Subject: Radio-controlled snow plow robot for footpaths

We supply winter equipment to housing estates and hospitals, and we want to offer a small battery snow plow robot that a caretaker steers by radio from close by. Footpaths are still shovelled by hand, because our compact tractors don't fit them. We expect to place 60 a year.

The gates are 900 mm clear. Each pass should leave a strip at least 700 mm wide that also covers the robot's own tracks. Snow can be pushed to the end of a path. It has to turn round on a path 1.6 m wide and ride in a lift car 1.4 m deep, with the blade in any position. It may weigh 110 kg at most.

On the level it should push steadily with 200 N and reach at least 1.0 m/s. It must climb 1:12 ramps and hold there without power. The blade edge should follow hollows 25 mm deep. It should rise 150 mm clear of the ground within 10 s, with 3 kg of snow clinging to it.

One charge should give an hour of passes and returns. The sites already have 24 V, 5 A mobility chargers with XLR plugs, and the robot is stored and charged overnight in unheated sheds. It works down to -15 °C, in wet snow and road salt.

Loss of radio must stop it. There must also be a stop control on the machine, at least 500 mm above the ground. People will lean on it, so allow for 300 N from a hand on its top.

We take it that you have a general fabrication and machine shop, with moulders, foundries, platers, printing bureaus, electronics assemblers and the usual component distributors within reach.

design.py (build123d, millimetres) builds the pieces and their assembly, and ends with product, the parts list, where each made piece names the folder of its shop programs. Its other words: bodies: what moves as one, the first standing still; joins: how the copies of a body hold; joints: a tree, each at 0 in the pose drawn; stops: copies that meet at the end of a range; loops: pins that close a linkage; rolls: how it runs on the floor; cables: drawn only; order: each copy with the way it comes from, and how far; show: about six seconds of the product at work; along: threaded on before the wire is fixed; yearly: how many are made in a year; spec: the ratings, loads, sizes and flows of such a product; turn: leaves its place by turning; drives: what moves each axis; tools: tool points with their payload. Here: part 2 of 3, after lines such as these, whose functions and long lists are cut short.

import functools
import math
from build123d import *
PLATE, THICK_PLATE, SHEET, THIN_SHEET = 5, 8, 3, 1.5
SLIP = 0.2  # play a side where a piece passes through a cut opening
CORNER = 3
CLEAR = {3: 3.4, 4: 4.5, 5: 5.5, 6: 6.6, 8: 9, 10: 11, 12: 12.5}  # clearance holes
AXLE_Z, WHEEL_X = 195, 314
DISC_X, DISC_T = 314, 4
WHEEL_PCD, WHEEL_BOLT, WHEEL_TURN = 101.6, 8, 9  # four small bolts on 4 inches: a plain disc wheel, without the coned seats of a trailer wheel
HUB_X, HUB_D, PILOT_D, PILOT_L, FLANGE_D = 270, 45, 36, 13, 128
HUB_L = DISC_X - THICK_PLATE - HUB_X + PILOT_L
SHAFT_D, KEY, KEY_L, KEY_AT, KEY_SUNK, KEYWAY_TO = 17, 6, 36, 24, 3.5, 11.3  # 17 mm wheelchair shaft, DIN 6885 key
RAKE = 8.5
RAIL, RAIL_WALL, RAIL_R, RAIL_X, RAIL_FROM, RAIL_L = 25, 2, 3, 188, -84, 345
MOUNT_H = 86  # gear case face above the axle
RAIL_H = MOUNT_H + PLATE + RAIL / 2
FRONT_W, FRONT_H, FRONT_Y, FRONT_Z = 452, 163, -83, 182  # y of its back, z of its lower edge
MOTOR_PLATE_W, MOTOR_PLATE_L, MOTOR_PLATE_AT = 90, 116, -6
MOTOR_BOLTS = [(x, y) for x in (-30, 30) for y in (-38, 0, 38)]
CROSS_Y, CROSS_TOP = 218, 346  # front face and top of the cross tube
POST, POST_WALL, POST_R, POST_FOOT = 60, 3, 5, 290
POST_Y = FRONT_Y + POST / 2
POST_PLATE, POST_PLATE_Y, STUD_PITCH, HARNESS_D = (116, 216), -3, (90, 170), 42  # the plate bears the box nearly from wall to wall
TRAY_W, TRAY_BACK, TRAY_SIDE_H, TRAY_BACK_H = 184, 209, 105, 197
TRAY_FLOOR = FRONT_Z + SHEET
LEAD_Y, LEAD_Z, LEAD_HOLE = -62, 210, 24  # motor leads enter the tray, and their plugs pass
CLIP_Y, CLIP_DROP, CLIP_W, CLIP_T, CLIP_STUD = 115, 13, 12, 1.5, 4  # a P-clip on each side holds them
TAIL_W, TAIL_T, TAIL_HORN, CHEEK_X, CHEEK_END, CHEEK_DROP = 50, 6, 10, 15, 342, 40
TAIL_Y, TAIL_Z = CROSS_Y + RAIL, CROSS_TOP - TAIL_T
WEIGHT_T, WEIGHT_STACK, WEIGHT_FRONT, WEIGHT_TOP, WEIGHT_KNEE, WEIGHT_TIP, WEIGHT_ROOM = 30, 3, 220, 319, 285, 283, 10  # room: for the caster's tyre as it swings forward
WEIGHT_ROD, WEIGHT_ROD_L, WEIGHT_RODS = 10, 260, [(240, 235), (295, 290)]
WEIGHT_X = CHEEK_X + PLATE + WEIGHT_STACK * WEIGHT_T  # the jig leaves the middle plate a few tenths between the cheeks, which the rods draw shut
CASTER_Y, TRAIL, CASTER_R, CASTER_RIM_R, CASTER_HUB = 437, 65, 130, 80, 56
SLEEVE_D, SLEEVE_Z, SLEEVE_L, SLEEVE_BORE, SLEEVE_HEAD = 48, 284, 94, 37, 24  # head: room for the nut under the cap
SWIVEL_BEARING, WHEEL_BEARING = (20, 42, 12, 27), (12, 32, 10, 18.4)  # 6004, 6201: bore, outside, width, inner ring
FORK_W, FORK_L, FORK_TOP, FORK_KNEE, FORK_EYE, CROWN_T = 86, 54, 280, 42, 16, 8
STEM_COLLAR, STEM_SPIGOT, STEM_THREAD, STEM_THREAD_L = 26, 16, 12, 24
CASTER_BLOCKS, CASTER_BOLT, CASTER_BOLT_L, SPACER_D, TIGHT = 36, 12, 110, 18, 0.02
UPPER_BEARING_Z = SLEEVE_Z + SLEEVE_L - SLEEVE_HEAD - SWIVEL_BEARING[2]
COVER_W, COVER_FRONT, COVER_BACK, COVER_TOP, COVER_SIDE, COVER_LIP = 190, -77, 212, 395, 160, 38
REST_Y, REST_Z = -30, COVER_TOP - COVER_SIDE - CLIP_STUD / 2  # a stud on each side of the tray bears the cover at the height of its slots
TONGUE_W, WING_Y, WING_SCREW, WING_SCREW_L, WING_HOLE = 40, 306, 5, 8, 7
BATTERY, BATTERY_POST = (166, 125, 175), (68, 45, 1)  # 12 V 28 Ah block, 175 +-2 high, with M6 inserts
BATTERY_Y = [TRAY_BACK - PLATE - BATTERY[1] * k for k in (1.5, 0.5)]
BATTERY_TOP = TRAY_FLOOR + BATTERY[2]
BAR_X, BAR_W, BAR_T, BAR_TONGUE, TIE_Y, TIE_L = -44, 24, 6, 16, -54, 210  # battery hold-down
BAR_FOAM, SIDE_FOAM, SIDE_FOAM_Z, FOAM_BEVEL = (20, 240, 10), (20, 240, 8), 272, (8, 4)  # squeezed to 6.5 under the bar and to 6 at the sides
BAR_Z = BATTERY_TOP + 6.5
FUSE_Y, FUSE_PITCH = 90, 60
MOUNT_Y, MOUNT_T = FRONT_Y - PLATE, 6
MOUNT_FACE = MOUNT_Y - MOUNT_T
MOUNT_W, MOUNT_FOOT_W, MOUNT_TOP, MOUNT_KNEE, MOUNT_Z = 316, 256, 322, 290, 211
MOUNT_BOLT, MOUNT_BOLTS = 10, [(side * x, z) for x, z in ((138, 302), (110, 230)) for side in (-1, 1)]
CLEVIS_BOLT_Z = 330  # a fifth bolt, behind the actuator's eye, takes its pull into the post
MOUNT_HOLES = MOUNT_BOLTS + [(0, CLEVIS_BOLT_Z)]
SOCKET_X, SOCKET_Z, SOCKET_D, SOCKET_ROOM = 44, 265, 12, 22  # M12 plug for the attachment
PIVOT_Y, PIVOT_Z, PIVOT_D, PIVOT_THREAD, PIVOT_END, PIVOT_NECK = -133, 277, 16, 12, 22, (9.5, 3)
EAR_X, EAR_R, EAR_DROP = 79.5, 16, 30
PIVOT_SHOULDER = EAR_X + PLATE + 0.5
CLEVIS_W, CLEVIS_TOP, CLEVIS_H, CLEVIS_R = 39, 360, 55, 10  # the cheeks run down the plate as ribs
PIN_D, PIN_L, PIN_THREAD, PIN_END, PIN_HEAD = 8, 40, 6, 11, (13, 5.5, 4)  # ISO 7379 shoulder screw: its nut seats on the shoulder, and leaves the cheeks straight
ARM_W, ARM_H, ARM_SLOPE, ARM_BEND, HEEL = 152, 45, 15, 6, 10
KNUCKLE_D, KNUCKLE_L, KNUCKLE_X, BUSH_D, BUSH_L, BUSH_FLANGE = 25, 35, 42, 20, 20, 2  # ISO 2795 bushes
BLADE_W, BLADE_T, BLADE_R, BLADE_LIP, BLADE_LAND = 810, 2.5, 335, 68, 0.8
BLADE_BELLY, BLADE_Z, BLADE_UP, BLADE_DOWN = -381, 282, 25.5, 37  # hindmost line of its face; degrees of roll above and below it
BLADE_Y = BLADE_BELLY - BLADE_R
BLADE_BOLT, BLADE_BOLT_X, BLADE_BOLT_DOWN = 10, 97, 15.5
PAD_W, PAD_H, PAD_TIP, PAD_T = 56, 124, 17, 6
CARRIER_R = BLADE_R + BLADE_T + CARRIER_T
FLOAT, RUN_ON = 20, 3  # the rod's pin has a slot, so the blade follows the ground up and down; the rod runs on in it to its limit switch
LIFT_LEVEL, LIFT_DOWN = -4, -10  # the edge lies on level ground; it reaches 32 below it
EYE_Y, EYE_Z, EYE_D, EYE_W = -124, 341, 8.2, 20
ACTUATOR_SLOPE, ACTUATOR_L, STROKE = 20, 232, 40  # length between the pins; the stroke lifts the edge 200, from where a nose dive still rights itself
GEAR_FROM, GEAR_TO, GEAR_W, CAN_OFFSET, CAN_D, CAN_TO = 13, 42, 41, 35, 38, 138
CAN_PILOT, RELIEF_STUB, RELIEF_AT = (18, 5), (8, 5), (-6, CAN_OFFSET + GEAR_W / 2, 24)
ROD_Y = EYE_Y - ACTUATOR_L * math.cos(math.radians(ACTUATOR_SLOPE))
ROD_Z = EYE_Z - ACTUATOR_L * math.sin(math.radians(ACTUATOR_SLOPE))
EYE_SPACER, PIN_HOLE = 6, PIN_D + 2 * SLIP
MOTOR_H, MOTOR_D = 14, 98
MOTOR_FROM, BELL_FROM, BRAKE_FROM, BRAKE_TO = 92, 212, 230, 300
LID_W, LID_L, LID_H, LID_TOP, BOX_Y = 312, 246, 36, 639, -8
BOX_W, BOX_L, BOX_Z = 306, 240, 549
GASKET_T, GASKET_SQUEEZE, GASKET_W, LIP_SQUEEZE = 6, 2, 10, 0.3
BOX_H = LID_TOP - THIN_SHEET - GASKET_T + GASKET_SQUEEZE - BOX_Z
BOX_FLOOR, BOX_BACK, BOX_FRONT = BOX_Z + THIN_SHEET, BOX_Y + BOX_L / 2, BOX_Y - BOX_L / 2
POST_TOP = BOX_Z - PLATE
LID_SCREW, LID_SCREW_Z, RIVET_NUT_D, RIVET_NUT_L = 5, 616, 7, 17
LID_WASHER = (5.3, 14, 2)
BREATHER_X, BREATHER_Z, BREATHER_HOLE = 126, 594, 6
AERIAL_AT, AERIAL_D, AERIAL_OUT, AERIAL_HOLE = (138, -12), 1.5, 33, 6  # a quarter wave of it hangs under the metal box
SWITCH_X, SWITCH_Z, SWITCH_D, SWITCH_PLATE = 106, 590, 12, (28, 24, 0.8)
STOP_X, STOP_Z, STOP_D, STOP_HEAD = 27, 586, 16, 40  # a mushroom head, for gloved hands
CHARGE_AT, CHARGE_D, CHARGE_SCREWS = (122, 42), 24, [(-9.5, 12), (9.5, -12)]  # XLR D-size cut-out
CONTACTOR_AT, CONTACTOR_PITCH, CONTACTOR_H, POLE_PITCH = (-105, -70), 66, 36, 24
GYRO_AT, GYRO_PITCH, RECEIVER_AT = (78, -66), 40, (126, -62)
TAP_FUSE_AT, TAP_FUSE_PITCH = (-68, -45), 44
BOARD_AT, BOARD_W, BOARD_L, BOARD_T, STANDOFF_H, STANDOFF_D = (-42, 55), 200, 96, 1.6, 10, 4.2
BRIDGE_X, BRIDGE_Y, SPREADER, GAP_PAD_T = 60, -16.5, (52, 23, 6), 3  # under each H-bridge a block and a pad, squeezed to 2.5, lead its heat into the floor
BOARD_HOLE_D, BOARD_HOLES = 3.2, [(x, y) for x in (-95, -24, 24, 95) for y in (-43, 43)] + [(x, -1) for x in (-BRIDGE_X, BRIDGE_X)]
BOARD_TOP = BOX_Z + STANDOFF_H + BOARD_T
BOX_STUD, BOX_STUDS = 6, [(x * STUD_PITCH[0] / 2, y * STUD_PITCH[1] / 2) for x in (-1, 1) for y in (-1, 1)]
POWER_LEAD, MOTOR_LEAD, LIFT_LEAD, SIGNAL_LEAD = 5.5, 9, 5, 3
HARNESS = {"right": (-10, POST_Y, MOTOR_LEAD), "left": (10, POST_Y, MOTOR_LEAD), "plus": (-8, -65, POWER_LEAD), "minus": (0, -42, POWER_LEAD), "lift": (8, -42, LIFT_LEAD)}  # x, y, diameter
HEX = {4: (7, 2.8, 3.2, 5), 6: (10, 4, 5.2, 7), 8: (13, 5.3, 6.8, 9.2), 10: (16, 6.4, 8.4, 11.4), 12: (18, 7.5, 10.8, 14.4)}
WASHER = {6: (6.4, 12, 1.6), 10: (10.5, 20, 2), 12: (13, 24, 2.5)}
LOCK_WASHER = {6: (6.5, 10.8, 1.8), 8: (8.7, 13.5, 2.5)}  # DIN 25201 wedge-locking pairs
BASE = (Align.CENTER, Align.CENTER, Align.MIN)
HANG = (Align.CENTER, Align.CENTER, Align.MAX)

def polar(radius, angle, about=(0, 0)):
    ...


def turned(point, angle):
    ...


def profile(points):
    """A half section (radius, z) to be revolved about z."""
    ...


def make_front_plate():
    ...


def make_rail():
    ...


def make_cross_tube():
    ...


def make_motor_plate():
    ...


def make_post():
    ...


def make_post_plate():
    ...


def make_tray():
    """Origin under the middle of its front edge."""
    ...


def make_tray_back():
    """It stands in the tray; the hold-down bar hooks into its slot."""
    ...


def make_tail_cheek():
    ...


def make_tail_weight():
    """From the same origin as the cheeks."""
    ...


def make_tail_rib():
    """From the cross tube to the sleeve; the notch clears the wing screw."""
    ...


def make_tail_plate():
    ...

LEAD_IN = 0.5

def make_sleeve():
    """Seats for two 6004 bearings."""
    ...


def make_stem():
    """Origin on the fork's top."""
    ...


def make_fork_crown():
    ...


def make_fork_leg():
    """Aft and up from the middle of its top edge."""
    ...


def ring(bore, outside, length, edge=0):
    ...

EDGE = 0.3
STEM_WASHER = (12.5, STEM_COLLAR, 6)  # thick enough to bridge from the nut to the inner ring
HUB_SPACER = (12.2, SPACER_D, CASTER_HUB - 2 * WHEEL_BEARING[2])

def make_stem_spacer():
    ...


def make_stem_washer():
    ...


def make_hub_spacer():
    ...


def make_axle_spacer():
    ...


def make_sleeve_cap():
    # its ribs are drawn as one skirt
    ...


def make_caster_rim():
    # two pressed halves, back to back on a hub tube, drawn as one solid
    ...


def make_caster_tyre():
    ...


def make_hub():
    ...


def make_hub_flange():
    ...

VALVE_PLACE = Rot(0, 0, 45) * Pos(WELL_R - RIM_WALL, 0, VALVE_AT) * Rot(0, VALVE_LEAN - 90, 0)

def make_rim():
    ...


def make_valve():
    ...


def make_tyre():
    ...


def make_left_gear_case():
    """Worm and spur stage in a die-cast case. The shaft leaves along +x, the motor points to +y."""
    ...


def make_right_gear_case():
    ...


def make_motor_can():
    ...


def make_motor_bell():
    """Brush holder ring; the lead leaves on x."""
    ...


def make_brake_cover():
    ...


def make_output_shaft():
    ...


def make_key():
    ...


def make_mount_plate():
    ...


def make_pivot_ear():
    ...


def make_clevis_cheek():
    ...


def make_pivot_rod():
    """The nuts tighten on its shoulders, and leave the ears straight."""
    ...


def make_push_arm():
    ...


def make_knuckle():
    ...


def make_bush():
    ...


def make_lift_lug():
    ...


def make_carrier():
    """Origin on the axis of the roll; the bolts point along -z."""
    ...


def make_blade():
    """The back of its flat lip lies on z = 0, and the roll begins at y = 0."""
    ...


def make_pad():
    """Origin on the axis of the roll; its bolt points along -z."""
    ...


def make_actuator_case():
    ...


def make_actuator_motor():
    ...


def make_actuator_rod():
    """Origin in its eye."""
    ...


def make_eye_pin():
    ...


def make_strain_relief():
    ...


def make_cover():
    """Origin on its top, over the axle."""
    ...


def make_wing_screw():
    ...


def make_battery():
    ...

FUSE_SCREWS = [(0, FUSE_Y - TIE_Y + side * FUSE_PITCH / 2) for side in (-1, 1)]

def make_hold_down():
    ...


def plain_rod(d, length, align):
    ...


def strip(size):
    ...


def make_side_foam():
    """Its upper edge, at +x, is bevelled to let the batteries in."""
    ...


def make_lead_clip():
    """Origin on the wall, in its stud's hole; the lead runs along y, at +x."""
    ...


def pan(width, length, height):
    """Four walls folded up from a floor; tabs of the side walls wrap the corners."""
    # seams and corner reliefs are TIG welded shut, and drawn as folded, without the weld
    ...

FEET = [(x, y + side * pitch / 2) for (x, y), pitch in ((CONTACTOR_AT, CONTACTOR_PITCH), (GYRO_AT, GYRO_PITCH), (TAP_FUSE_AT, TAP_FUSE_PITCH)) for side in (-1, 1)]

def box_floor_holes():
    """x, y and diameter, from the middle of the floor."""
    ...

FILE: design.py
STANDOFFS = [(BOARD_AT[0] + x, BOARD_AT[1] + y - BOX_Y) for x, y in BOARD_HOLES]
CLINCH_HOLES = [(x, y, STANDOFF_D) for x, y in STANDOFFS] + [(x, POST_PLATE_Y + y - BOX_Y, BOX_STUD) for x, y in BOX_STUDS]
BOX_BACK_HOLES = [(SWITCH_X, SWITCH_Z - BOX_Z, SWITCH_D + SLIP), (STOP_X, STOP_Z - BOX_Z, STOP_D + SLIP)]


def make_box():
    with BuildPart() as box:
        add(pan(BOX_W, BOX_L, BOX_H))
        for x, y, d in box_floor_holes() + CLINCH_HOLES:
            with Locations((x, y)):
                Cylinder(d / 2, THIN_SHEET, align=BASE, mode=Mode.SUBTRACT)
        for x, z, d in BOX_BACK_HOLES:
            with Locations(Plane.XZ * Location((x, z))):
                Cylinder(d / 2, BOX_L, align=HANG, mode=Mode.SUBTRACT)
        with Locations(Plane.XZ * Location((BREATHER_X, BREATHER_Z - BOX_Z))):
            Cylinder(BREATHER_HOLE / 2, BOX_L, align=BASE, mode=Mode.SUBTRACT)
        with Locations(Plane.YZ * Location((0, LID_SCREW_Z - BOX_Z))):
            Cylinder(RIVET_NUT_D / 2, BOX_W, mode=Mode.SUBTRACT)
    return box.part


def make_lid():
    """Drawn open side up."""
    with BuildPart() as lid:
        add(pan(LID_W, LID_L, LID_H))
        with Locations(Plane.YZ * Location((0, LID_TOP - LID_SCREW_Z))):
            Cylinder(CLEAR[LID_SCREW] / 2, LID_W, mode=Mode.SUBTRACT)
    return lid.part


GASKET = (BOX_W + 2, BOX_L + 2)


def make_gasket():
    with BuildPart() as gasket:
        with BuildSketch():
            RectangleRounded(*GASKET, CORNER)
            RectangleRounded(GASKET[0] - 2 * GASKET_W, GASKET[1] - 2 * GASKET_W, CORNER, mode=Mode.SUBTRACT)
        extrude(amount=GASKET_T)
    return gasket.part


def make_spreader():
    with BuildPart() as block:
        with BuildSketch():
            RectangleRounded(*SPREADER[:2], CORNER)
        extrude(amount=SPREADER[2])
    return block.part


def make_board():
    with BuildPart() as board:
        with BuildSketch():
            RectangleRounded(BOARD_W, BOARD_L, CORNER)
            with Locations(BOARD_HOLES):
                Circle(BOARD_HOLE_D / 2, mode=Mode.SUBTRACT)
            for kind, x, y, turn in PORTS.values():
                for *at, d in CONNECTOR_PINS[kind]:
                    with Locations(Location((x, y), turn) * Pos(*at)):
                        Circle(d / 2, mode=Mode.SUBTRACT)
        extrude(amount=BOARD_T)
    return board.part


# Standard parts

def hexagon(flats, height):
    with BuildPart() as block:
        with BuildSketch():
            RegularPolygon(flats / 2, 6, major_radius=False)
        extrude(amount=height)
        drop = flats * 0.062
        revolve(profile([(0, 0), (flats / 2, 0), (flats * 0.58, drop), (flats * 0.58, height - drop), (flats / 2, height), (0, height)]), Axis.Z, mode=Mode.INTERSECT)
    return block.part


def hex_bolt(d, length):
    with BuildPart() as bolt:
        add(hexagon(*HEX[d][:2]))
        Cylinder(d / 2, length, align=HANG)
        chamfer(bolt.edges().group_by(Axis.Z)[0], 0.6)
    return bolt.part


def lock_nut(d):
    flats, _, height, over_all = HEX[d]
    with BuildPart() as piece:
        add(hexagon(flats, height))
        with Locations((0, 0, height)):
            Cone(flats * 0.47, flats * 0.4, over_all - height, align=BASE)
        Hole(d / 2)
    return piece.part


def round_screw(d, length, head, high, socket):
    """A socket cap screw, or a pan head with its cross recess."""
    with BuildPart() as screw:
        Cylinder(head / 2, high, align=BASE)
        fillet(screw.edges().group_by(Axis.Z)[-1], LEAD_IN if socket else high * 0.75)
        Cylinder(d / 2, length, align=HANG)
        with BuildSketch(Plane.XY.offset(high)):
            if socket:
                RegularPolygon(socket / 2, 6, major_radius=False)
            else:
                Rectangle(d * 0.9, d * 0.2)
                Rectangle(d * 0.2, d * 0.9)
        extrude(amount=-high * 0.6, mode=Mode.SUBTRACT)
    return screw.part


def bearing_rings(bore, outside, width, inner):
    return ring(bore, inner, width), ring(inner + 0.1, outside, width)


def grommet(hole, bore, wall, lip=2.5):
    """z = 0 to wall lies in the panel."""
    with BuildPart() as rubber:
        revolve(profile([(bore / 2, -2), (hole / 2 + lip, -2), (hole / 2 + lip, 0), (hole / 2, 0), (hole / 2, wall), (hole / 2 + lip, wall), (hole / 2 + lip, wall + 2), (bore / 2, wall + 2)]), Axis.Z)
    return rubber.part


def make_harness_seal():
    """Split to each of its holes. It grips the leads, and keeps the batteries' gas out of the box."""
    with BuildPart() as seal:
        with Locations((0, 0, LIP_SQUEEZE)):  # the hole squeezes it shut, and its lips pinch the floor
            add(grommet(HARNESS_D + 2, 0, THIN_SHEET - 2 * LIP_SQUEEZE, 1.5))
        with Locations((0, 0, THIN_SHEET)):
            Cylinder(HARNESS_D / 2 - 2, 8, align=BASE)
        for x, y, d in HARNESS.values():
            with Locations((x, y - POST_Y)):
                Hole(d / 2)
    return seal.part


def membrane_plug(hole, pierced=0):
    """A grommet that a membrane closes at its outer end."""
    with BuildPart() as plug:
        add(grommet(hole, hole - 2.5, THIN_SHEET, 0.8))
        with Locations((0, 0, THIN_SHEET + 2)):
            Cylinder(hole / 2, 0.5, align=HANG)
        if pierced:
            Hole(pierced / 2)
    return plug.part


def make_rivet_nut():
    """Its head fills the gap between box and lid, and its end is closed."""
    with BuildPart() as insert:
        Cylinder(5.5, (LID_W - BOX_W) / 2 - THIN_SHEET, align=BASE)
        Cylinder(RIVET_NUT_D / 2, RIVET_NUT_L, align=HANG)
        Hole(LID_SCREW / 2, RIVET_NUT_L - 3)
    return insert.part


# Bought electrical parts. Panel parts have the panel's outer face at z = 0.

LUG_T, LUG_REACH, LUG_BARREL = 1.2, 22, 7
BOLT_SEAT = LUG_T + LOCK_WASHER[6][2]


def make_cable_lug():
    with BuildPart() as lug:
        with BuildSketch():
            Circle(6)
            Rectangle(12, LUG_BARREL, align=(Align.MIN, Align.CENTER))
            Circle(3.2, mode=Mode.SUBTRACT)
        extrude(amount=LUG_T)
        with BuildSketch(Plane.YZ.offset(10)):
            with Locations((0, LUG_BARREL / 2 + 0.2)):
                Circle(LUG_BARREL / 2)
        extrude(amount=LUG_REACH - 10)
    return lug.part


def make_terminal_boot():
    """It grips the bolt's head, and hangs over post and lug."""
    with BuildPart() as boot:
        for half, top, mode in ((9, BOLT_SEAT + 8, Mode.ADD), (7.5, BOLT_SEAT, Mode.SUBTRACT)):
            with BuildSketch(Plane.XY.offset(top)):
                Circle(half)
                Rectangle(LUG_REACH, 2 * half - 4, align=(Align.MIN, Align.CENTER))
            extrude(amount=-top - BATTERY_POST[2] + 1, mode=mode)
        with Locations((LUG_REACH, 0, 0)):
            Box(LUG_REACH - 9, LUG_BARREL + 1, LUG_BARREL + 1, align=(Align.MAX, Align.CENTER, Align.MIN), mode=Mode.SUBTRACT)
        with BuildSketch(Plane.XY.offset(BOLT_SEAT)):
            RegularPolygon(HEX[6][0] / 2 - SLIP, 6, major_radius=False)
        extrude(amount=HEX[6][1], mode=Mode.SUBTRACT)
        fillet(boot.edges().group_by(Axis.Z)[-1], 1.5)
    return boot.part


FUSE_BODY, FUSE_FOOT, FUSE = (20, 46, 16), 4, (22, 29, 9)


def make_fuse_holder():
    with BuildPart() as holder:
        with BuildSketch():
            SlotCenterToCenter(FUSE_PITCH, 12, rotation=90)
        extrude(amount=FUSE_FOOT)
        Box(*FUSE_BODY, align=BASE)
        fillet(holder.edges().group_by(Axis.Z)[-1], 2)
        with Locations((FUSE_BODY[0] / 2, 0, FUSE_BODY[2] / 2)):
            Box(FUSE[0] + 6, FUSE[1] - 2 * TIGHT, FUSE[2], mode=Mode.SUBTRACT)
        with GridLocations(0, FUSE_PITCH, 1, 2):
            Hole(CLEAR[4] / 2)
    return holder.part


def make_fuse():
    with BuildPart() as fuse:
        Box(*FUSE)
    return fuse.part


def footed_block(size, pitch, foot):
    with BuildPart() as block:
        with BuildSketch():
            SlotCenterToCenter(pitch, 12, rotation=90)
        extrude(amount=foot)
        with BuildSketch():
            RectangleRounded(*size[:2], CORNER)
        extrude(amount=size[2])
        with GridLocations(0, pitch, 1, 2):
            Hole(CLEAR[4] / 2)
    return block.part


CONTACTOR, GYRO, FOOT, POLE_BASE, POLE_L = (46, 46, CONTACTOR_H), (29, 29, 18), 2, 3, 12
RECEIVER, TAPE = (26, 46, 15), 1
TAP_HOLDER, TAP_FUSE = (14, 30, 18), (4, 11, 16)  # for a MINI blade fuse, which stands half out of it


def make_contactor():
    with BuildPart() as contactor:
        add(footed_block(CONTACTOR, CONTACTOR_PITCH, FOOT))
        with Locations((-POLE_PITCH / 2, 0, CONTACTOR_H), (POLE_PITCH / 2, 0, CONTACTOR_H)):
            Cylinder(7, POLE_BASE, align=BASE)
            with Locations((0, 0, POLE_BASE)):
                Hole(3, POLE_L)
    return contactor.part


def make_gyro():
    return footed_block(GYRO, GYRO_PITCH, FOOT)


def make_tap_holder():
    with BuildPart() as holder:
        add(footed_block(TAP_HOLDER, TAP_FUSE_PITCH, FOOT))
        with Locations((0, 0, TAP_HOLDER[2])):
            Box(TAP_FUSE[0], TAP_FUSE[1] - 2 * TIGHT, TAP_FUSE[2], mode=Mode.SUBTRACT)
    return holder.part


def make_receiver():
    with BuildPart() as receiver:
        Box(*RECEIVER, align=BASE)
        fillet(receiver.edges().group_by(Axis.Z)[-1], 2)
    return receiver.part


def panel_nut(d, flats):
    with BuildPart() as piece:
        add(hexagon(flats, 3))
        Hole(d / 2)
    return piece.part


SWITCH_DEEP, STOP_DEEP, CHARGE_DEEP, SOCKET_DEEP = 26, 26, 22, 14


def make_switch():
    """Its body lies behind the panel, and the nut outside."""
    with BuildPart() as switch:
        with Locations((0, 0, -THIN_SHEET)):
            Box(16, 28, SWITCH_DEEP - THIN_SHEET, align=HANG)
            Cylinder(SWITCH_D / 2, 11, align=BASE)
        with Locations(Location((0, 0, 6), (-9, 0, 0))):
            Cone(2, 2.6, 20, align=BASE)
        fillet(switch.edges().filter_by(GeomType.CIRCLE).sort_by(Axis.Z)[-1], 2)
    return switch.part


def make_switch_plate():
    with BuildPart() as plate:
        with BuildSketch():
            RectangleRounded(*SWITCH_PLATE[:2], 1)
            Circle((SWITCH_D + SLIP) / 2, mode=Mode.SUBTRACT)
        extrude(amount=SWITCH_PLATE[2])
    return plate.part


def make_stop_button():
    with BuildPart() as button:
        head = STOP_HEAD / 2  # it stands clear of the lid's wall
        revolve(profile([(0, -STOP_DEEP), (STOP_D / 2, -STOP_DEEP), (STOP_D / 2, 0), (9.5, 0), (9.5, 2), (8, 2), (8, 11), (head - 2, 13), (head, 15), (head, 19), (head - 3, 23), (0, 25)]), Axis.Z)
    return button.part


def make_charge_socket():
    with BuildPart() as socket:
        with BuildSketch():
            RectangleRounded(26, 31, 3.5)
            with Locations([(x, -y) for x, y in CHARGE_SCREWS]):
                Circle(1.5, mode=Mode.SUBTRACT)
        extrude(amount=4)
        Cylinder(CHARGE_D / 2 - SLIP, CHARGE_DEEP, align=HANG)
        with Locations((0, 0, 4)):
            Cylinder(9.6, 16, align=HANG, mode=Mode.SUBTRACT)
            Cylinder(7.8, 16, align=HANG)
            with PolarLocations(4, 3, 0, 180, endpoint=True):
                Hole(1.3, 10)
    return socket.part


LIFT_SOCKET_H, LIFT_PLUG_H, LIFT_PLUG_TAIL, COUPLING_L = 3, 22, 20, 8


def make_lift_socket():
    with BuildPart() as socket:
        Cylinder(SOCKET_D / 2, SOCKET_DEEP, align=HANG)
        Cylinder(9, LIFT_SOCKET_H, align=BASE)
        Cylinder(SOCKET_D / 2, LIFT_SOCKET_H + COUPLING_L, align=BASE)
    return socket.part


def make_lift_plug():
    """Angled, with a coupling nut; its lead leaves along +y."""
    with BuildPart() as plug:
        Cylinder(7.5, LIFT_PLUG_H, align=BASE)
        fillet(plug.edges().group_by(Axis.Z)[-1], 2)
        with Locations(Plane.XZ * Location((0, LIFT_PLUG_H - 7))):
            Cone(4, 5, LIFT_PLUG_TAIL, align=HANG)
        Cylinder(8.5, COUPLING_L, align=BASE)
        Cylinder(SOCKET_D / 2, COUPLING_L + 1, align=BASE, mode=Mode.SUBTRACT)
    return plug.part


# Board connectors: width, depth, height of the socket, height with the plug in. Supply, motors, tap, charger and lift each have a kind that fits no other
CONNECTORS = {"Supply": (15.6, 8.2, 15, 24), "Motor": (15.6, 8.2, 15, 24), "Brake": (9.6, 4.4, 9.9, 17), "Tap": (5.4, 9.6, 12.8, 23), "Charger": (10.2, 5.2, 10, 16), "Lift": (19.7, 8.5, 11, 17),
              "Two-way": (7.4, 5.8, 7, 11), "Three-way": (9.9, 5.8, 7, 11), "Five-way": (14.9, 5.8, 7, 11)}
# Their holes in the board, to the makers' patterns: x, y, diameter
CONNECTOR_PINS = {**{kind: [(side * pitch / 2, 0, d) for side in (-1, 1)] for kind, pitch, d in (("Supply", 7.2, 4.5), ("Motor", 7.2, 4.5), ("Charger", 5, 1.8))}, "Lift": [(3.96 * k, 0, 1.7) for k in range(-2, 3)],
                  "Brake": [(x, 0, 1.02) for x in (-1.5, 1.5)] + [(x, 1.96, 1.27) for x in (-4.5, 4.5)], "Tap": [(0, y, 1.4) for y in (-2.75, 2.75)],
                  **{kind: [(2.5 * (k - (ways - 1) / 2), 0, 1) for k in range(ways)] for kind, ways in (("Two-way", 2), ("Three-way", 3), ("Five-way", 5))}}
# Reference on the board: kind, x, y, turn
PORTS = {"J1": ("Supply", 0, -38, 0), "J2": ("Motor", -BRIDGE_X, -40, 0), "J3": ("Motor", BRIDGE_X, -40, 0), "J4": ("Lift", 24, -31, 0), "J5": ("Five-way", 92, -11, 90), "J6": ("Three-way", 92, -28, 90),
         "J7": ("Two-way", 92, 26, 90), "J8": ("Two-way", 42, 40, 0), "J9": ("Two-way", -92, -28, 90), "J10": ("Charger", 92, 8, 90), "J11": ("Tap", -93, 24, 0),
         "J12": ("Brake", 23 - BRIDGE_X, -42, 0), "J13": ("Brake", 23 + BRIDGE_X, -42, 0)}
SOCKET_WALL, SOCKET_FLOOR, PLUG_KEY = 0.8, 2, 2


def board_socket(kind):
    wide, deep, high, _ = CONNECTORS[kind]
    with BuildPart() as socket:
        Box(wide, deep, high, align=BASE)
        with Locations((0, 0, SOCKET_FLOOR)):
            Box(wide - 2 * SOCKET_WALL, deep - 2 * SOCKET_WALL, high, align=BASE, mode=Mode.SUBTRACT)
            Box(PLUG_KEY, deep, high, align=(Align.CENTER, Align.MIN, Align.MIN), mode=Mode.SUBTRACT)
        for x, y, d in CONNECTOR_PINS[kind]:
            with Locations((x, y)):
                Cylinder(d * 0.4, BOARD_T + 1.2, align=HANG)
    return socket.part


def board_plug(kind):
    wide, deep, high, mated = CONNECTORS[kind]
    with BuildPart() as plug:
        with Locations((0, 0, SOCKET_FLOOR)):
            Box(wide - 2 * (SOCKET_WALL - TIGHT), deep - 2 * SOCKET_WALL, high, align=BASE)
            chamfer(plug.edges().group_by(Axis.Z)[0], EDGE)
        with Locations((0, 0, SOCKET_FLOOR + 1)):
            Box(PLUG_KEY - SLIP, deep / 2, high - SOCKET_FLOOR, align=(Align.CENTER, Align.MIN, Align.MIN))
        with Locations((0, 0, high)):
            Box(wide, deep, mated - high, align=BASE)
    return plug.part


# Places

def facing(at, way, x=None):
    return Location(Plane(origin=at, x_dir=x, z_dir=way))


UP, DOWN, FORE, AFT, LEFT, RIGHT = (0, 0, 1), (0, 0, -1), (0, -1, 0), (0, 1, 0), (1, 0, 0), (-1, 0, 0)
SIDES = (-1, 1)  # right, left
RAKED = Location((0, 0, AXLE_Z), (RAKE, 0, 0))
ARM = Pos(0, PIVOT_Y, PIVOT_Z) * Rot(ARM_SLOPE, 0, 0) * Rot(0, 0, 180)
ACTUATOR = Location((0, EYE_Y, EYE_Z), (90 + ACTUATOR_SLOPE, 0, 0))
ROLL = Pos(0, BLADE_Y, BLADE_Z)
BOLT_LINE = ROLL * Rot(90 - BLADE_BOLT_DOWN, 0, 0)
CASTER_AXLE = (0, CASTER_Y + TRAIL, CASTER_R)
SIDE_PLATE = Location(Plane(origin=(0, 0, 0), x_dir=FORE, z_dir=RIGHT))


def on_axle(side, x):
    """On the axle at x from the middle: z points outward, x toward the key."""
    return facing((side * x, 0, AXLE_Z), (side, 0, 0), (0, *polar(1, -WHEEL_TURN)))


def on_motor(side, along):
    return RAKED * facing((side * RAIL_X, along, MOTOR_H), AFT, LEFT)


def on_caster_axle(side, x):
    return facing((side * x, *CASTER_AXLE[1:]), (side, 0, 0))


def on_pin(y, z, side, x):
    return facing((side * x, y, z), (side, 0, 0))


def on_floor(at, high=0):
    return Pos(*at, BOX_FLOOR + high)


def port(name):
    _, x, y, turn = PORTS[name]
    return Location((BOARD_AT[0] + x, BOARD_AT[1] + y, BOARD_TOP), (0, 0, turn))


def ports(kind):
    return [port(name) for name in PORTS if PORTS[name][0] == kind]


TERMINAL_Z = BATTERY_TOP + BATTERY_POST[2]
TERMINAL_Y = (BATTERY_Y[0] - BATTERY_POST[1], BATTERY_Y[1] + BATTERY_POST[1])
# Minus, the two ends of the link, plus: x, y and the way each lug points
TERMINALS = [(-BATTERY_POST[0], TERMINAL_Y[0], -90), (BATTERY_POST[0], TERMINAL_Y[0], 90), (BATTERY_POST[0], TERMINAL_Y[1], -90), (-BATTERY_POST[0], TERMINAL_Y[1], -90)]
POLE_Z = BOX_FLOOR + CONTACTOR_H + POLE_BASE
POLES = [(CONTACTOR_AT[0] + POLE_PITCH / 2, CONTACTOR_AT[1], 0), (CONTACTOR_AT[0] - POLE_PITCH / 2, CONTACTOR_AT[1], 90)]  # from the battery, to the board
BRIDGES = [(BOARD_AT[0] + side * BRIDGE_X, BOARD_AT[1] + BRIDGE_Y) for side in SIDES]
BAR_TOP, FOAM_Y = BAR_Z + BAR_T, sum(BATTERY_Y) / 2
LUG_SEATS = [Location((x, y, z), (0, 0, turn)) for posts, z in ((TERMINALS, TERMINAL_Z), (POLES, POLE_Z)) for x, y, turn in posts]
CHEEK_FACES = (CLEVIS_W / 2, SHEET - CLEVIS_W / 2)
HUB_END = HUB_X + HUB_L

if __name__ == "__main__":
    rail, motor_plate, tail_cheek, hub, hub_flange = make_rail(), make_motor_plate(), make_tail_cheek(), make_hub(), make_hub_flange()
    rim, tyre, valve, shaft, key = make_rim(), make_tyre(), make_valve(), make_output_shaft(), make_key()
    can, bell, brake_cover, battery, cable_lug = make_motor_can(), make_motor_bell(), make_brake_cover(), make_battery(), make_cable_lug()
    ear, clevis_cheek, knuckle, bush, lift_lug, pad = make_pivot_ear(), make_clevis_cheek(), make_knuckle(), make_bush(), make_lift_lug(), make_pad()
    fork_leg, axle_spacer, eye_spacer, rivet_nut = make_fork_leg(), make_axle_spacer(), ring(EYE_D, 14, EYE_SPACER), make_rivet_nut()
    swivel_inner, swivel_outer = bearing_rings(*SWIVEL_BEARING)
    wheel_inner, wheel_outer = bearing_rings(*WHEEL_BEARING)
    washers, lock_washers, nuts = {d: ring(*WASHER[d]) for d in WASHER}, {d: ring(*LOCK_WASHER[d]) for d in LOCK_WASHER}, {d: lock_nut(d) for d in (4, 6, 10, 12)}
    motor_bolt, wheel_bolt, mount_bolt, blade_bolt, terminal_bolt = hex_bolt(6, 16), hex_bolt(WHEEL_BOLT, 16), hex_bolt(MOUNT_BOLT, 30), hex_bolt(BLADE_BOLT, 30), hex_bolt(6, 12)
    m3_screw, m4_screw, lid_screw, eye_pin = round_screw(3, 6, 5.6, 2.4, 0), round_screw(4, 10, 8, 3.1, 0), round_screw(LID_SCREW, 10, 8.5, 5, 4), make_eye_pin()
    standoff, box_stud, clip_stud = ring(3, STANDOFF_D, STANDOFF_H), plain_rod(BOX_STUD, 16, BASE), plain_rod(CLIP_STUD, 12, BASE)
    lead_grommet, lead_clip, terminal_boot, side_foam = grommet(LEAD_HOLE, MOTOR_LEAD, SHEET), make_lead_clip(), make_terminal_boot(), make_side_foam()
    tail_weight, weight_rod, spreader, gap_pad, lid_washer = make_tail_weight(), plain_rod(WEIGHT_ROD, WEIGHT_ROD_L, HANG), make_spreader(), strip((*SPREADER[:2], GAP_PAD_T)), ring(*LID_WASHER)
    sockets, plugs = {kind: board_socket(kind) for kind in CONNECTORS}, {kind: board_plug(kind) for kind in CONNECTORS}
    swivel_seats = [Pos(0, CASTER_Y, z) for z in (SLEEVE_Z, UPPER_BEARING_Z)]
    wheel_seats = [on_caster_axle(side, HUB_SPACER[2] / 2) for side in SIDES]
    pins = ((EYE_Y, EYE_Z), (ROD_Y, ROD_Z))
    motor_seats = [RAKED * Pos(side * RAIL_X + x, MOTOR_PLATE_AT + y, MOUNT_H + PLATE) for side in SIDES for x, y in MOTOR_BOLTS]
    rim_seats = [on_axle(side, DISC_X + DISC_T) * place for side in SIDES for place in PolarLocations(WHEEL_PCD / 2, 4)]
    clip_seats = [facing((side * TRAY_W / 2, CLIP_Y, LEAD_Z - CLIP_DROP), (side, 0, 0), UP) for side in SIDES]
    seated = BLADE_R - PAD_T - 0.1  # a flat head bridges the hollow of the pad

    assembly = Compound(children=[
        facing((0, FRONT_Y, FRONT_Z), FORE, LEFT) * make_front_plate(),  # Front plate-1
        *[RAKED * facing((side * RAIL_X, RAIL_FROM, RAIL_H), AFT, LEFT) * rail for side in SIDES],  # Rail
        *[RAKED * Pos(side * RAIL_X, MOTOR_PLATE_AT, MOUNT_H) * motor_plate for side in SIDES],  # Motor plate
        facing((0, CROSS_Y + RAIL / 2, CROSS_TOP - RAIL / 2), LEFT, AFT) * make_cross_tube(),  # Cross tube-1
        Pos(0, POST_Y, POST_FOOT) * make_post(),  # Post-1
        Pos(0, POST_PLATE_Y, POST_TOP) * make_post_plate(),  # Post plate-1
        Pos(0, FRONT_Y, FRONT_Z) * make_tray(),  # Battery tray-1
        facing((0, TRAY_BACK, TRAY_FLOOR), FORE, LEFT) * make_tray_back(),  # Tray back-1
        *[facing((x, TAIL_Y, TAIL_Z), LEFT, AFT) * tail_cheek for x in (-CHEEK_X - PLATE, CHEEK_X)],  # Tail cheek
        Pos(0, TAIL_Y, TAIL_Z) * make_tail_plate(),  # Tail plate-1
        facing((-THICK_PLATE / 2, TAIL_Y, TAIL_Z), LEFT, AFT) * make_tail_rib(),  # Tail rib-1
        Pos(0, CASTER_Y, SLEEVE_Z) * make_sleeve(),  # Caster sleeve-1
        facing((-WEIGHT_T / 2, TAIL_Y, TAIL_Z), LEFT, AFT) * tail_weight,  # Tail weight-1
        *[facing((x + k * WEIGHT_T, TAIL_Y, TAIL_Z), LEFT, AFT) * tail_weight for x in (-WEIGHT_X, CHEEK_X + PLATE) for k in range(WEIGHT_STACK)],  # Tail weight
        *[on_pin(y, z, 1, WEIGHT_ROD_L / 2) * weight_rod for y, z in WEIGHT_RODS],  # Weight rod

        Pos(0, CASTER_Y, FORK_TOP - CROWN_T) * make_fork_crown(),  # Fork crown-1
        *[facing((x, CASTER_Y, FORK_TOP - CROWN_T), LEFT, AFT) * fork_leg for x in (-FORK_W / 2, FORK_W / 2 - PLATE)],  # Fork leg
        Pos(0, CASTER_Y, FORK_TOP) * make_stem(),  # Caster stem-1
        *[seat * swivel_inner for seat in swivel_seats],  # Swivel inner ring
        *[seat * swivel_outer for seat in swivel_seats],  # Swivel outer ring
        Pos(0, CASTER_Y, SLEEVE_Z + SWIVEL_BEARING[2]) * make_stem_spacer(),  # Stem spacer-1
        Pos(0, CASTER_Y, UPPER_BEARING_Z + SWIVEL_BEARING[2]) * make_stem_washer(),  # Stem washer-1
        Pos(0, CASTER_Y, UPPER_BEARING_Z + SWIVEL_BEARING[2] + STEM_WASHER[2]) * nuts[STEM_THREAD],  # Stem nut-1
        Pos(0, CASTER_Y, SLEEVE_Z + SLEEVE_L) * make_sleeve_cap(),  # Sleeve cap-1
        on_caster_axle(1, 0) * make_caster_rim(),  # Caster rim-1
        on_caster_axle(1, 0) * make_caster_tyre(),  # Caster tyre-1
        *[seat * wheel_inner for seat in wheel_seats],  # Caster inner ring
        *[seat * wheel_outer for seat in wheel_seats],  # Caster outer ring
        on_caster_axle(1, -HUB_SPACER[2] / 2) * make_hub_spacer(),  # Hub spacer-1
        *[on_caster_axle(side, CASTER_HUB / 2) * axle_spacer for side in SIDES],  # Axle spacer
        on_caster_axle(1, FORK_W / 2 + WASHER[12][2]) * hex_bolt(CASTER_BOLT, CASTER_BOLT_L),  # Caster bolt-1

        RAKED * Pos(-RAIL_X, 0, 0) * make_right_gear_case(),  # Right gear case-1
        RAKED * Pos(RAIL_X, 0, 0) * make_left_gear_case(),  # Left gear case-1
        *[on_motor(side, MOTOR_FROM) * can for side in SIDES],  # Motor can
        *[on_motor(side, BELL_FROM) * bell for side in SIDES],  # Motor bell
        *[on_motor(side, BRAKE_FROM) * brake_cover for side in SIDES],  # Brake cover
        *[on_axle(side, RAIL_X) * shaft for side in SIDES],  # Output shaft
        *[seat * lock_washers[6] for seat in motor_seats],  # M6 lock washer
        *[seat * Pos(0, 0, LOCK_WASHER[6][2]) * motor_bolt for seat in motor_seats],  # Motor bolt
        *[on_axle(side, HUB_X + KEY_AT) * Pos(SHAFT_D / 2 - KEY_SUNK, 0, 0) * key for side in SIDES],  # Key
        *[on_axle(side, HUB_X) * hub for side in SIDES],  # Hub
        *[on_axle(side, DISC_X - THICK_PLATE) * hub_flange for side in SIDES],  # Hub flange
        *[on_axle(side, WHEEL_X) * rim for side in SIDES],  # Rim
        *[facing((side * WHEEL_X, 0, AXLE_Z), LEFT, AFT) * tyre for side in SIDES],  # Tyre
        *[on_axle(side, WHEEL_X) * VALVE_PLACE * valve for side in SIDES],  # Valve
        *[seat * lock_washers[8] for seat in rim_seats],  # M8 lock washer
        *[seat * Pos(0, 0, LOCK_WASHER[8][2]) * wheel_bolt for seat in rim_seats],  # Wheel bolt
        *[on_axle(side, HUB_END + WASHER[12][2]) * nuts[12] for side in SIDES],  # Axle nut
        *[on_axle(side, HUB_END) * washers[12] for side in SIDES],  # M12 washer
        *[on_caster_axle(side, FORK_W / 2) * washers[12] for side in SIDES],  # M12 washer
        *[on_pin(PIVOT_Y, PIVOT_Z, side, PIVOT_SHOULDER) * washers[12] for side in SIDES],  # M12 washer
        on_caster_axle(-1, FORK_W / 2 + WASHER[12][2]) * nuts[12],  # M12 nut-1
        *[on_pin(PIVOT_Y, PIVOT_Z, side, PIVOT_SHOULDER + WASHER[12][2]) * nuts[12] for side in SIDES],  # M12 nut

        facing((0, MOUNT_Y, MOUNT_Z), FORE, LEFT) * make_mount_plate(),  # Mount plate-1
        *[Pos(x, PIVOT_Y, PIVOT_Z) * SIDE_PLATE * ear for x in (-EAR_X, EAR_X + PLATE)],  # Pivot ear
        *[Pos(x, EYE_Y, EYE_Z) * SIDE_PLATE * clevis_cheek for x in CHEEK_FACES],  # Clevis cheek
        *[facing((x, FRONT_Y, z), AFT) * mount_bolt for x, z in MOUNT_BOLTS],  # Mount bolt
        facing((0, FRONT_Y + POST_WALL, CLEVIS_BOLT_Z), AFT) * mount_bolt,  # Mount bolt-5
        *[facing((x, MOUNT_FACE, z), FORE) * washers[10] for x, z in MOUNT_HOLES],  # M10 washer
        *[facing((x, MOUNT_FACE - WASHER[10][2], z), FORE) * nuts[10] for x, z in MOUNT_HOLES],  # M10 nut

        on_pin(PIVOT_Y, PIVOT_Z, 1, 0) * make_pivot_rod(),  # Pivot rod-1
        ARM * make_push_arm(),  # Push arm-1
        *[on_pin(PIVOT_Y, PIVOT_Z, side, KNUCKLE_X) * knuckle for side in SIDES],  # Knuckle
        *[on_pin(PIVOT_Y, PIVOT_Z, side, KNUCKLE_X + KNUCKLE_L) * bush for side in SIDES],  # Pivot bush
        *[ARM * facing((x - SHEET, 0, 0), LEFT, AFT) * lift_lug for x in CHEEK_FACES],  # Lift lug
        BOLT_LINE * make_carrier(),  # Blade carrier-1
        ROLL * Rot(90 - BLADE_DOWN, 0, 0) * Pos(0, 0, -BLADE_R - BLADE_T) * make_blade(),  # Blade-1
        *[BOLT_LINE * Pos(side * BLADE_BOLT_X, 0, 0) * pad for side in SIDES],  # Blade pad
        *[BOLT_LINE * Pos(side * BLADE_BOLT_X, 0, -seated) * blade_bolt for side in SIDES],  # Blade bolt
        *[BOLT_LINE * facing((side * BLADE_BOLT_X, 0, -CARRIER_R), DOWN) * washers[10] for side in SIDES],  # M10 washer
        *[BOLT_LINE * facing((side * BLADE_BOLT_X, 0, -CARRIER_R - WASHER[10][2]), DOWN) * nuts[10] for side in SIDES],  # M10 nut
        *[on_pin(y, z, side, WEIGHT_X) * washers[10] for side in SIDES for y, z in WEIGHT_RODS],  # M10 washer
        *[on_pin(y, z, side, WEIGHT_X + WASHER[10][2]) * nuts[10] for side in SIDES for y, z in WEIGHT_RODS],  # M10 nut

        ACTUATOR * make_actuator_case(),  # Actuator case-1
        ACTUATOR * Pos(0, CAN_OFFSET, GEAR_TO) * make_actuator_motor(),  # Actuator motor-1
        ACTUATOR * Pos(*RELIEF_AT) * make_strain_relief(),  # Strain relief-1
        ACTUATOR * Pos(0, 0, ACTUATOR_L) * make_actuator_rod(),  # Actuator rod-1
        *[on_pin(y, z, side, EYE_W / 2 + SLIP) * eye_spacer for y, z in pins for side in SIDES],  # Eye spacer
        *[on_pin(y, z, 1, PIN_L / 2) * eye_pin for y, z in pins],  # Eye pin
        *[on_pin(y, z, -1, PIN_L / 2) * washers[6] for y, z in pins],  # M6 washer
        *[on_pin(y, z, -1, PIN_L / 2 + WASHER[6][2]) * nuts[6] for y, z in pins],  # M6 nut
        facing((SOCKET_X, MOUNT_Y, SOCKET_Z), FORE, LEFT) * make_lift_socket(),  # Attachment socket-1
        facing((SOCKET_X, FRONT_Y, SOCKET_Z), AFT) * panel_nut(SOCKET_D, 15),  # Panel nut-1
        facing((SOCKET_X, MOUNT_Y - LIFT_SOCKET_H, SOCKET_Z), FORE, LEFT) * make_lift_plug(),  # Attachment plug-1

        *[Location((0, y, TRAY_FLOOR), (0, 0, turn)) * battery for y, turn in zip(BATTERY_Y, (180, 0))],  # Battery
        *[facing((side * (TRAY_W / 2 - SHEET), FOAM_Y, SIDE_FOAM_Z), (-side, 0, 0), UP) * side_foam for side in SIDES],  # Side foam
        Pos(BAR_X, TIE_Y, BAR_Z) * make_hold_down(),  # Hold-down bar-1
        Pos(BAR_X, FOAM_Y, BAR_Z - BAR_FOAM[2]) * strip(BAR_FOAM),  # Bar foam-1
        Pos(BAR_X, TIE_Y, (FRONT_Z + BAR_TOP + TIE_L) / 2) * plain_rod(6, TIE_L, HANG),  # Tie rod-1
        *[facing((BAR_X, TIE_Y, z), way) * nuts[6] for z, way in ((BAR_TOP, UP), (FRONT_Z, DOWN))],  # M6 nut
        *[seat * cable_lug for seat in LUG_SEATS],  # Cable lug
        *[seat * Pos(0, 0, LUG_T) * lock_washers[6] for seat in LUG_SEATS],  # M6 lock washer
        *[seat * Pos(0, 0, BOLT_SEAT) * terminal_bolt for seat in LUG_SEATS],  # Terminal bolt
        *[seat * terminal_boot for seat in LUG_SEATS[:len(TERMINALS)]],  # Terminal boot
        Pos(BAR_X, FUSE_Y, BAR_TOP) * make_fuse_holder(),  # Fuse holder-1
        Pos(BAR_X + FUSE_BODY[0] / 2 - 3, FUSE_Y, BAR_TOP + FUSE_BODY[2] / 2) * make_fuse(),  # Main fuse-1
        *[Pos(BAR_X, TIE_Y + y, BAR_TOP + FUSE_FOOT) * m4_screw for _, y in FUSE_SCREWS],  # Fuse screw
        *[facing((side * (TRAY_W / 2 - SHEET), LEAD_Y, LEAD_Z), (side, 0, 0)) * lead_grommet for side in SIDES],  # Lead grommet
        *[seat * Pos(0, 0, -SHEET) * clip_stud for seat in clip_seats],  # Clip stud
        *[seat * lead_clip for seat in clip_seats],  # Lead clip
        *[seat * Pos(0, 0, CLIP_T) * nuts[4] for seat in clip_seats],  # M4 nut
        *[on_pin(REST_Y, REST_Z, side, TRAY_W / 2 - SHEET) * clip_stud for side in SIDES],  # Cover rest
        Pos(0, 0, COVER_TOP) * make_cover(),  # Battery cover-1
        Pos(0, WING_Y, CROSS_TOP + THIN_SHEET) * make_wing_screw(),  # Wing screw-1

        Pos(0, BOX_Y, BOX_Z) * make_box(),  # Control box-1
        *[facing((x, POST_PLATE_Y + y, BOX_FLOOR), DOWN) * box_stud for x, y in BOX_STUDS],  # Box stud
        *[facing((x, POST_PLATE_Y + y, POST_TOP), DOWN) * nuts[6] for x, y in BOX_STUDS],  # M6 nut
        Pos(0, POST_Y, BOX_Z) * make_harness_seal(),  # Harness seal-1
        facing((*AERIAL_AT, BOX_FLOOR), DOWN) * membrane_plug(AERIAL_HOLE, AERIAL_D),  # Aerial grommet-1
        facing((BREATHER_X, BOX_FRONT + THIN_SHEET, BREATHER_Z), FORE) * membrane_plug(BREATHER_HOLE),  # Breather-1
        *[Pos(x, BOX_Y + y, BOX_Z) * standoff for x, y in STANDOFFS],  # Standoff
        *[on_floor(at) * spreader for at in BRIDGES],  # Heat spreader
        *[on_floor(at, SPREADER[2]) * gap_pad for at in BRIDGES],  # Gap pad
        Pos(*BOARD_AT, BOARD_TOP - BOARD_T) * make_board(),  # Controller board-1
        *[Pos(x, BOX_Y + y, BOARD_TOP) * m3_screw for x, y in STANDOFFS],  # M3 screw
        *[place * sockets["Supply"] for place in ports("Supply")],  # Supply socket
        *[place * plugs["Supply"] for place in ports("Supply")],  # Supply plug
        *[place * sockets["Motor"] for place in ports("Motor")],  # Motor socket
        *[place * plugs["Motor"] for place in ports("Motor")],  # Motor plug
        *[place * sockets["Brake"] for place in ports("Brake")],  # Brake socket
        *[place * plugs["Brake"] for place in ports("Brake")],  # Brake plug
        *[place * sockets["Tap"] for place in ports("Tap")],  # Tap socket
        *[place * plugs["Tap"] for place in ports("Tap")],  # Tap plug
        *[place * sockets["Charger"] for place in ports("Charger")],  # Charger socket
        *[place * plugs["Charger"] for place in ports("Charger")],  # Charger plug
        *[place * sockets["Lift"] for place in ports("Lift")],  # Lift socket
        *[place * plugs["Lift"] for place in ports("Lift")],  # Lift plug
        *[place * sockets["Two-way"] for place in ports("Two-way")],  # Two-way socket
        *[place * plugs["Two-way"] for place in ports("Two-way")],  # Two-way plug
        *[place * sockets["Three-way"] for place in ports("Three-way")],  # Three-way socket
        *[place * plugs["Three-way"] for place in ports("Three-way")],  # Three-way plug
        *[place * sockets["Five-way"] for place in ports("Five-way")],  # Five-way socket
        *[place * plugs["Five-way"] for place in ports("Five-way")],  # Five-way plug
        on_floor(CONTACTOR_AT) * make_contactor(),  # Contactor-1
        on_floor(GYRO_AT) * make_gyro(),  # Gyro-1
        on_floor(TAP_FUSE_AT) * make_tap_holder(),  # Tap fuse holder-1
        on_floor(TAP_FUSE_AT, TAP_HOLDER[2] - TAP_FUSE[2] / 2) * strip(TAP_FUSE),  # Tap fuse-1
        *[on_floor(at, FOOT) * m4_screw for at in FEET],  # M4 screw
        *[facing((*at, BOX_Z), DOWN) * nuts[4] for at in FEET],  # M4 nut
        on_floor(RECEIVER_AT) * strip((*RECEIVER[:2], TAPE)),  # Receiver tape-1
        on_floor(RECEIVER_AT, TAPE) * make_receiver(),  # Receiver-1
        facing((SWITCH_X, BOX_BACK, SWITCH_Z), AFT, RIGHT) * make_switch(),  # Power switch-1
        facing((SWITCH_X, BOX_BACK, SWITCH_Z), AFT, RIGHT) * make_switch_plate(),  # Switch plate-1
        facing((SWITCH_X, BOX_BACK + SWITCH_PLATE[2], SWITCH_Z), AFT) * panel_nut(SWITCH_D, 15),  # Panel nut-2
        facing((STOP_X, BOX_BACK, STOP_Z), AFT) * make_stop_button(),  # Stop button-1
        facing((STOP_X, BOX_BACK - THIN_SHEET, STOP_Z), FORE) * panel_nut(STOP_D, 19),  # Stop button nut-1
        facing((*CHARGE_AT, BOX_Z), DOWN, LEFT) * make_charge_socket(),  # Charge socket-1
        *[on_floor((CHARGE_AT[0] + x, CHARGE_AT[1] + y)) * m3_screw for x, y in CHARGE_SCREWS],  # M3 screw
        *[on_pin(BOX_Y, LID_SCREW_Z, side, BOX_W / 2) * rivet_nut for side in SIDES],  # Rivet nut
        Pos(0, BOX_Y, LID_TOP - THIN_SHEET - GASKET_T) * make_gasket(),  # Lid gasket-1
        facing((0, BOX_Y, LID_TOP), DOWN, LEFT) * make_lid(),  # Lid-1
        *[on_pin(BOX_Y, LID_SCREW_Z, side, LID_W / 2) * lid_washer for side in SIDES],  # Lid washer
        *[on_pin(BOX_Y, LID_SCREW_Z, side, LID_W / 2 + LID_WASHER[2]) * lid_screw for side in SIDES],  # Lid screw
    ])


# The product

def names(piece, *numbers):
    return [f"{piece}-{n}" for n in numbers]


def upto(piece, last, first=1):
    return names(piece, *range(first, last + 1))


def made(piece, material, finish):
    return {piece: {"folder": piece.lower().replace(" ", "_").replace("-", "_"), "material": material, "finish": finish}}


def bought(name, finish, material, grams, *threads):
    return {"bought": name, "finish": finish, "material": material, "grams": grams, **({"threads": list(threads)} if threads else {})}


def standard(name, finish="zinc steel"):
    return {"bought": name, "finish": finish}


def thread(male, d, pitch, start, end):
    return {"male": male, "d": d, "pitch": pitch, "from": list(start), "to": list(end)}


def put(copies, way, travel):
    return {"put": [copies] if isinstance(copies, str) else copies, "from": list(way), "travel": travel}


def point(place, *at):
    return [round(v, 2) for v in (place * Pos(*at)).position]


def heading(place, *way):
    return [round(v, 4) for v in (place * Pos(*way)).position - place.position]


def run(body, radius, *corners):
    """Points and directions along straight runs that meet in bends of that radius."""
    corners = [Vector(*c) for c in corners]
    ways = [(b - a).normalized() for a, b in zip(corners, corners[1:])]
    stations = [(corners[0], ways[0])]
    for corner, before, after in zip(corners[1:], ways, ways[1:]):
        reach = radius * math.tan(math.radians(before.get_angle(after)) / 2)
        stations += [(corner - before * reach, before), (corner + after * reach, after)]
    stations.append((corners[-1], ways[-1]))
    kept = [s for s, then in zip(stations, stations[1:]) if (then[0] - s[0]).dot(s[1]) > 1] + stations[-1:]
    return [[body, [round(v, 2) for v in at], [round(v, 4) for v in way]] for at, way in kept]


def cable(d, colour, *corners):
    return {"d": d, "finish": f"{colour} rubber", "through": run("frame", 3.5 * d, *corners)}


def into(name, high, aside=0):
    """The last two corners of a lead that comes down into that plug from that height."""
    x, y, top = point(port(name), aside, 0, CONNECTORS[PORTS[name][0]][3])
    return (x, y, high), (x, y, top)


def lug_end(x, y, z, turn, further=0):
    return (*polar(LUG_REACH + further, turn, (x, y)), z + LUG_BARREL / 2 + 0.2)


def motor_lead(side, name):
    gland = point(on_motor(side, (BELL_FROM + BRAKE_FROM) / 2), -side * (MOTOR_D / 2 + 3), 0, 0)
    clip, lane = side * (TRAY_W / 2 + CLIP_T + MOTOR_LEAD / 2), HARNESS["right" if side < 0 else "left"][0]
    return cable(MOTOR_LEAD, "black", gland, (side * (COVER_W / 2 + 9), *gland[1:]), (clip, CLIP_Y + 25, LEAD_Z), (clip, CLIP_Y - 25, LEAD_Z), (side * 128, 20, LEAD_Z), (side * 128, LEAD_Y, LEAD_Z),
                 (lane, LEAD_Y, LEAD_Z), (lane, POST_Y, 300), (lane, POST_Y, 622), *into(name, 622))


def brake_lead(motor, brake):
    """The two thin cores leave the motor's lead where its sheath ends, at the plug."""
    above, plug = into(brake, 602)
    return cable(SIGNAL_LEAD, "black", *into(motor, above[2], (MOTOR_LEAD + SIGNAL_LEAD) / 2)[::-1], (above[0] + 6, *above[1:]), plug)


def wheel(k):
    return [f"{piece}-{k}" for piece in ("Output shaft", "Key", "Hub", "Hub flange", "Rim", "Tyre", "Valve", "Axle nut", "M12 washer")] + upto("Wheel bolt", 4 * k, 4 * k - 3) + upto("M8 lock washer", 4 * k, 4 * k - 3)


def drive_steps(k, side, case):
    out, turn = (side, 0, 0), "right" if side < 0 else "left"
    return [put([case] + [f"{piece}-{k}" for piece in ("Motor can", "Motor bell", "Brake cover", "Output shaft")], heading(RAKED, *DOWN), 150),
            put(upto("M6 lock washer", 6 * k, 6 * k - 5), heading(RAKED, *UP), 40), put(upto("Motor bolt", 6 * k, 6 * k - 5), heading(RAKED, *UP), 40), put(f"Key-{k}", heading(on_axle(side, 0), *LEFT), 20),
            {"group": f"{turn} hub", "steps": [{"put": [f"Hub-{k}"]}, put(f"Hub flange-{k}", out, 30)]}, put(f"@{turn} hub", out, 90),
            put(f"M12 washer-{k}", out, 30), put(f"Axle nut-{k}", out, 30),
            put([f"Rim-{k}", f"Tyre-{k}", f"Valve-{k}"], out, 120), put(upto("M8 lock washer", 4 * k, 4 * k - 3), out, 60), put(upto("Wheel bolt", 4 * k, 4 * k - 3), out, 60)]


def actuator_length(lift):
    return math.dist(turned((PIVOT_Y - ROD_Y, ROD_Z - PIVOT_Z), lift), (PIVOT_Y - EYE_Y, EYE_Z - PIVOT_Z))


ROD_OUT = round(actuator_length(LIFT_DOWN) - ACTUATOR_L, 2)
ROD_IN = ROD_OUT + RUN_ON - STROKE
LIFT_UP = next(k / 10 for k in range(900) if actuator_length(k / 10) <= ACTUATOR_L + ROD_IN)
EDGE_AT = point(ROLL * Rot(90 - BLADE_DOWN, 0, 0), 0, -BLADE_LIP, -BLADE_R)
STEEL, STRONG_STEEL, ZINC, ORANGE, ALUMINIUM = "mild steel S235", "structural steel S355", "zinc steel", "#f23a16 paint", "aluminium 5052-H32"
GEARMOTOR = "wheelchair gear motor 24 V 250 W, worm and spur stages, 62 rpm, with spring brake 24 V 6.7 W"
ACTUATOR_UNIT = "linear actuator 24 V 2.5 A, 2500 N at 6 mm/s, stroke 40, self-locking lead screw that holds 4500 N, with limit switches and position potentiometer"
WHEEL_UNIT, CASTER_UNIT = "snow wheel 4.00-8, 390 x 104, with valve, on a steel disc rim with a 36 centre and four 9 holes", "solid rubber wheel 260 x 70 on a steel rim"
CONNECTOR_NAMES = {"Supply": "XT60 60 A, pins on the board,", "Motor": "XT60 60 A, sleeves on the board,", "Brake": "Micro-Fit 2-way 5 A", "Tap": "Mini-Fit Jr 2-way 9 A", "Charger": "XT30 15 A", "Lift": "JST VH 5-way 10 A",
                   "Two-way": "JST XH 2-way 3 A", "Three-way": "JST XH 3-way 3 A", "Five-way": "JST XH 5-way 3 A"}
BOARD_PLUGS = [(f"{kind} socket-{n}", f"{kind} plug-{n}") for kind in CONNECTORS for n in range(1, len(ports(kind)) + 1)]
CASE_THREADS = [thread(False, 6, 1, (x, y + MOTOR_PLATE_AT, MOUNT_H), (x, y + MOTOR_PLATE_AT, MOUNT_H - 16)) for x, y in MOTOR_BOLTS]
ORANGE_PIECES = ["Front plate", "Rail", "Motor plate", "Cross tube", "Post", "Post plate", "Battery tray", "Tray back", "Caster sleeve", "Fork crown", "Fork leg", "Caster stem",
                 "Pivot ear", "Clevis cheek", "Knuckle", "Lift lug"]
WELDS = [("Front plate-1", other) for other in ("Rail-1", "Rail-2", "Post-1", "Battery tray-1")] + [("Post-1", "Post plate-1"), ("Cross tube-1", "Tail plate-1"), ("Tail plate-1", "Caster sleeve-1"),
         ("Battery tray-1", "Tray back-1"), ("Fork crown-1", "Caster stem-1"), ("Push arm-1", "Blade carrier-1")] + [("Tail rib-1", other) for other in ("Cross tube-1", "Tail plate-1", "Caster sleeve-1")]
for k in (1, 2):
    WELDS += [(f"Rail-{k}", f"Motor plate-{k}"), (f"Rail-{k}", "Cross tube-1"), (f"Hub-{k}", f"Hub flange-{k}"), ("Mount plate-1", f"Pivot ear-{k}"), ("Mount plate-1", f"Clevis cheek-{k}"),
              ("Fork crown-1", f"Fork leg-{k}"), ("Push arm-1", f"Knuckle-{k}"), ("Push arm-1", f"Lift lug-{k}"), ("Blade carrier-1", f"Lift lug-{k}")] + [(f"Tail cheek-{k}", other) for other in ("Tray back-1", "Cross tube-1", "Tail plate-1")]
MINUS, LINK_FRONT, LINK_BACK, PLUS = [(x, y, TERMINAL_Z, turn) for x, y, turn in TERMINALS]
POLE_IN, POLE_OUT = [(x, y, POLE_Z, turn) for x, y, turn in POLES]
FUSE_Z, LUG_Z, POLE_LUG_Z = BAR_TOP + FUSE_BODY[2] - 5, lug_end(*MINUS)[2], lug_end(*POLE_IN)[2]
TAP = lug_end(*POLE_IN, -6)[:2]  # the lead of the tap's fuse holder is crimped in with the battery's
TAP_IN, TAP_OUT = [(TAP_FUSE_AT[0], TAP_FUSE_AT[1] + y) for y in (-11, 11)]
PLUS_WAY, MINUS_WAY, LIFT_WAY = [HARNESS[lead][:2] for lead in ("plus", "minus", "lift")]
AERIAL_ROOT = (RECEIVER_AT[0] + 8, RECEIVER_AT[1] - 18)
BATTERY_WAY = [[0, 0, 168], [178, 0, 0], [0, 150, 0], [0, 0, 100]]  # up under the box, and out over the left rail
PLUG_Y = MOUNT_Y - LIFT_SOCKET_H - LIFT_PLUG_H + 7

product = {
    "name": "Radio-controlled snow plow robot",
    "yearly": 60,
    "pieces": {
        **{piece: entry for name in ORANGE_PIECES for piece, entry in made(name, STEEL, ORANGE).items()},
        **{piece: entry for name in ("Blade", "Blade carrier", "Push arm", "Mount plate", "Tail cheek", "Tail plate", "Tail rib") for piece, entry in made(name, STRONG_STEEL, ORANGE).items()},
        **made("Blade pad", STEEL, ORANGE), **made("Battery cover", "steel DC01", ORANGE), **made("Tail weight", STEEL, "#26282b paint"),
        **made("Hold-down bar", STEEL, ZINC), **made("Hub", STEEL, ZINC), **made("Hub flange", STEEL, ZINC),
        **made("Pivot rod", "steel C45", ZINC), **{piece: entry for name in ("Stem spacer", "Stem washer", "Hub spacer", "Axle spacer") for piece, entry in made(name, "free-cutting steel 11SMnPb30", ZINC).items()},
        **made("Control box", ALUMINIUM, "aluminium"), **made("Lid", ALUMINIUM, "aluminium"), **made("Heat spreader", ALUMINIUM, "aluminium"), **made("Lid gasket", "foam", "black foam"), **made("Controller board", "FR4", "green"),
        "Right gear case": bought(GEARMOTOR, "aluminium", "aluminium A380", 2000, *CASE_THREADS),
        "Left gear case": bought(GEARMOTOR, "aluminium", "aluminium A380", 2000, *CASE_THREADS),
        "Motor can": bought(GEARMOTOR, "#1c2030 paint", "steel", 3500),
        "Motor bell": bought(GEARMOTOR, "#8a8f99 paint", "aluminium A380", 300),
        "Brake cover": bought(GEARMOTOR, "#20242e plastic", "PA6", 900),
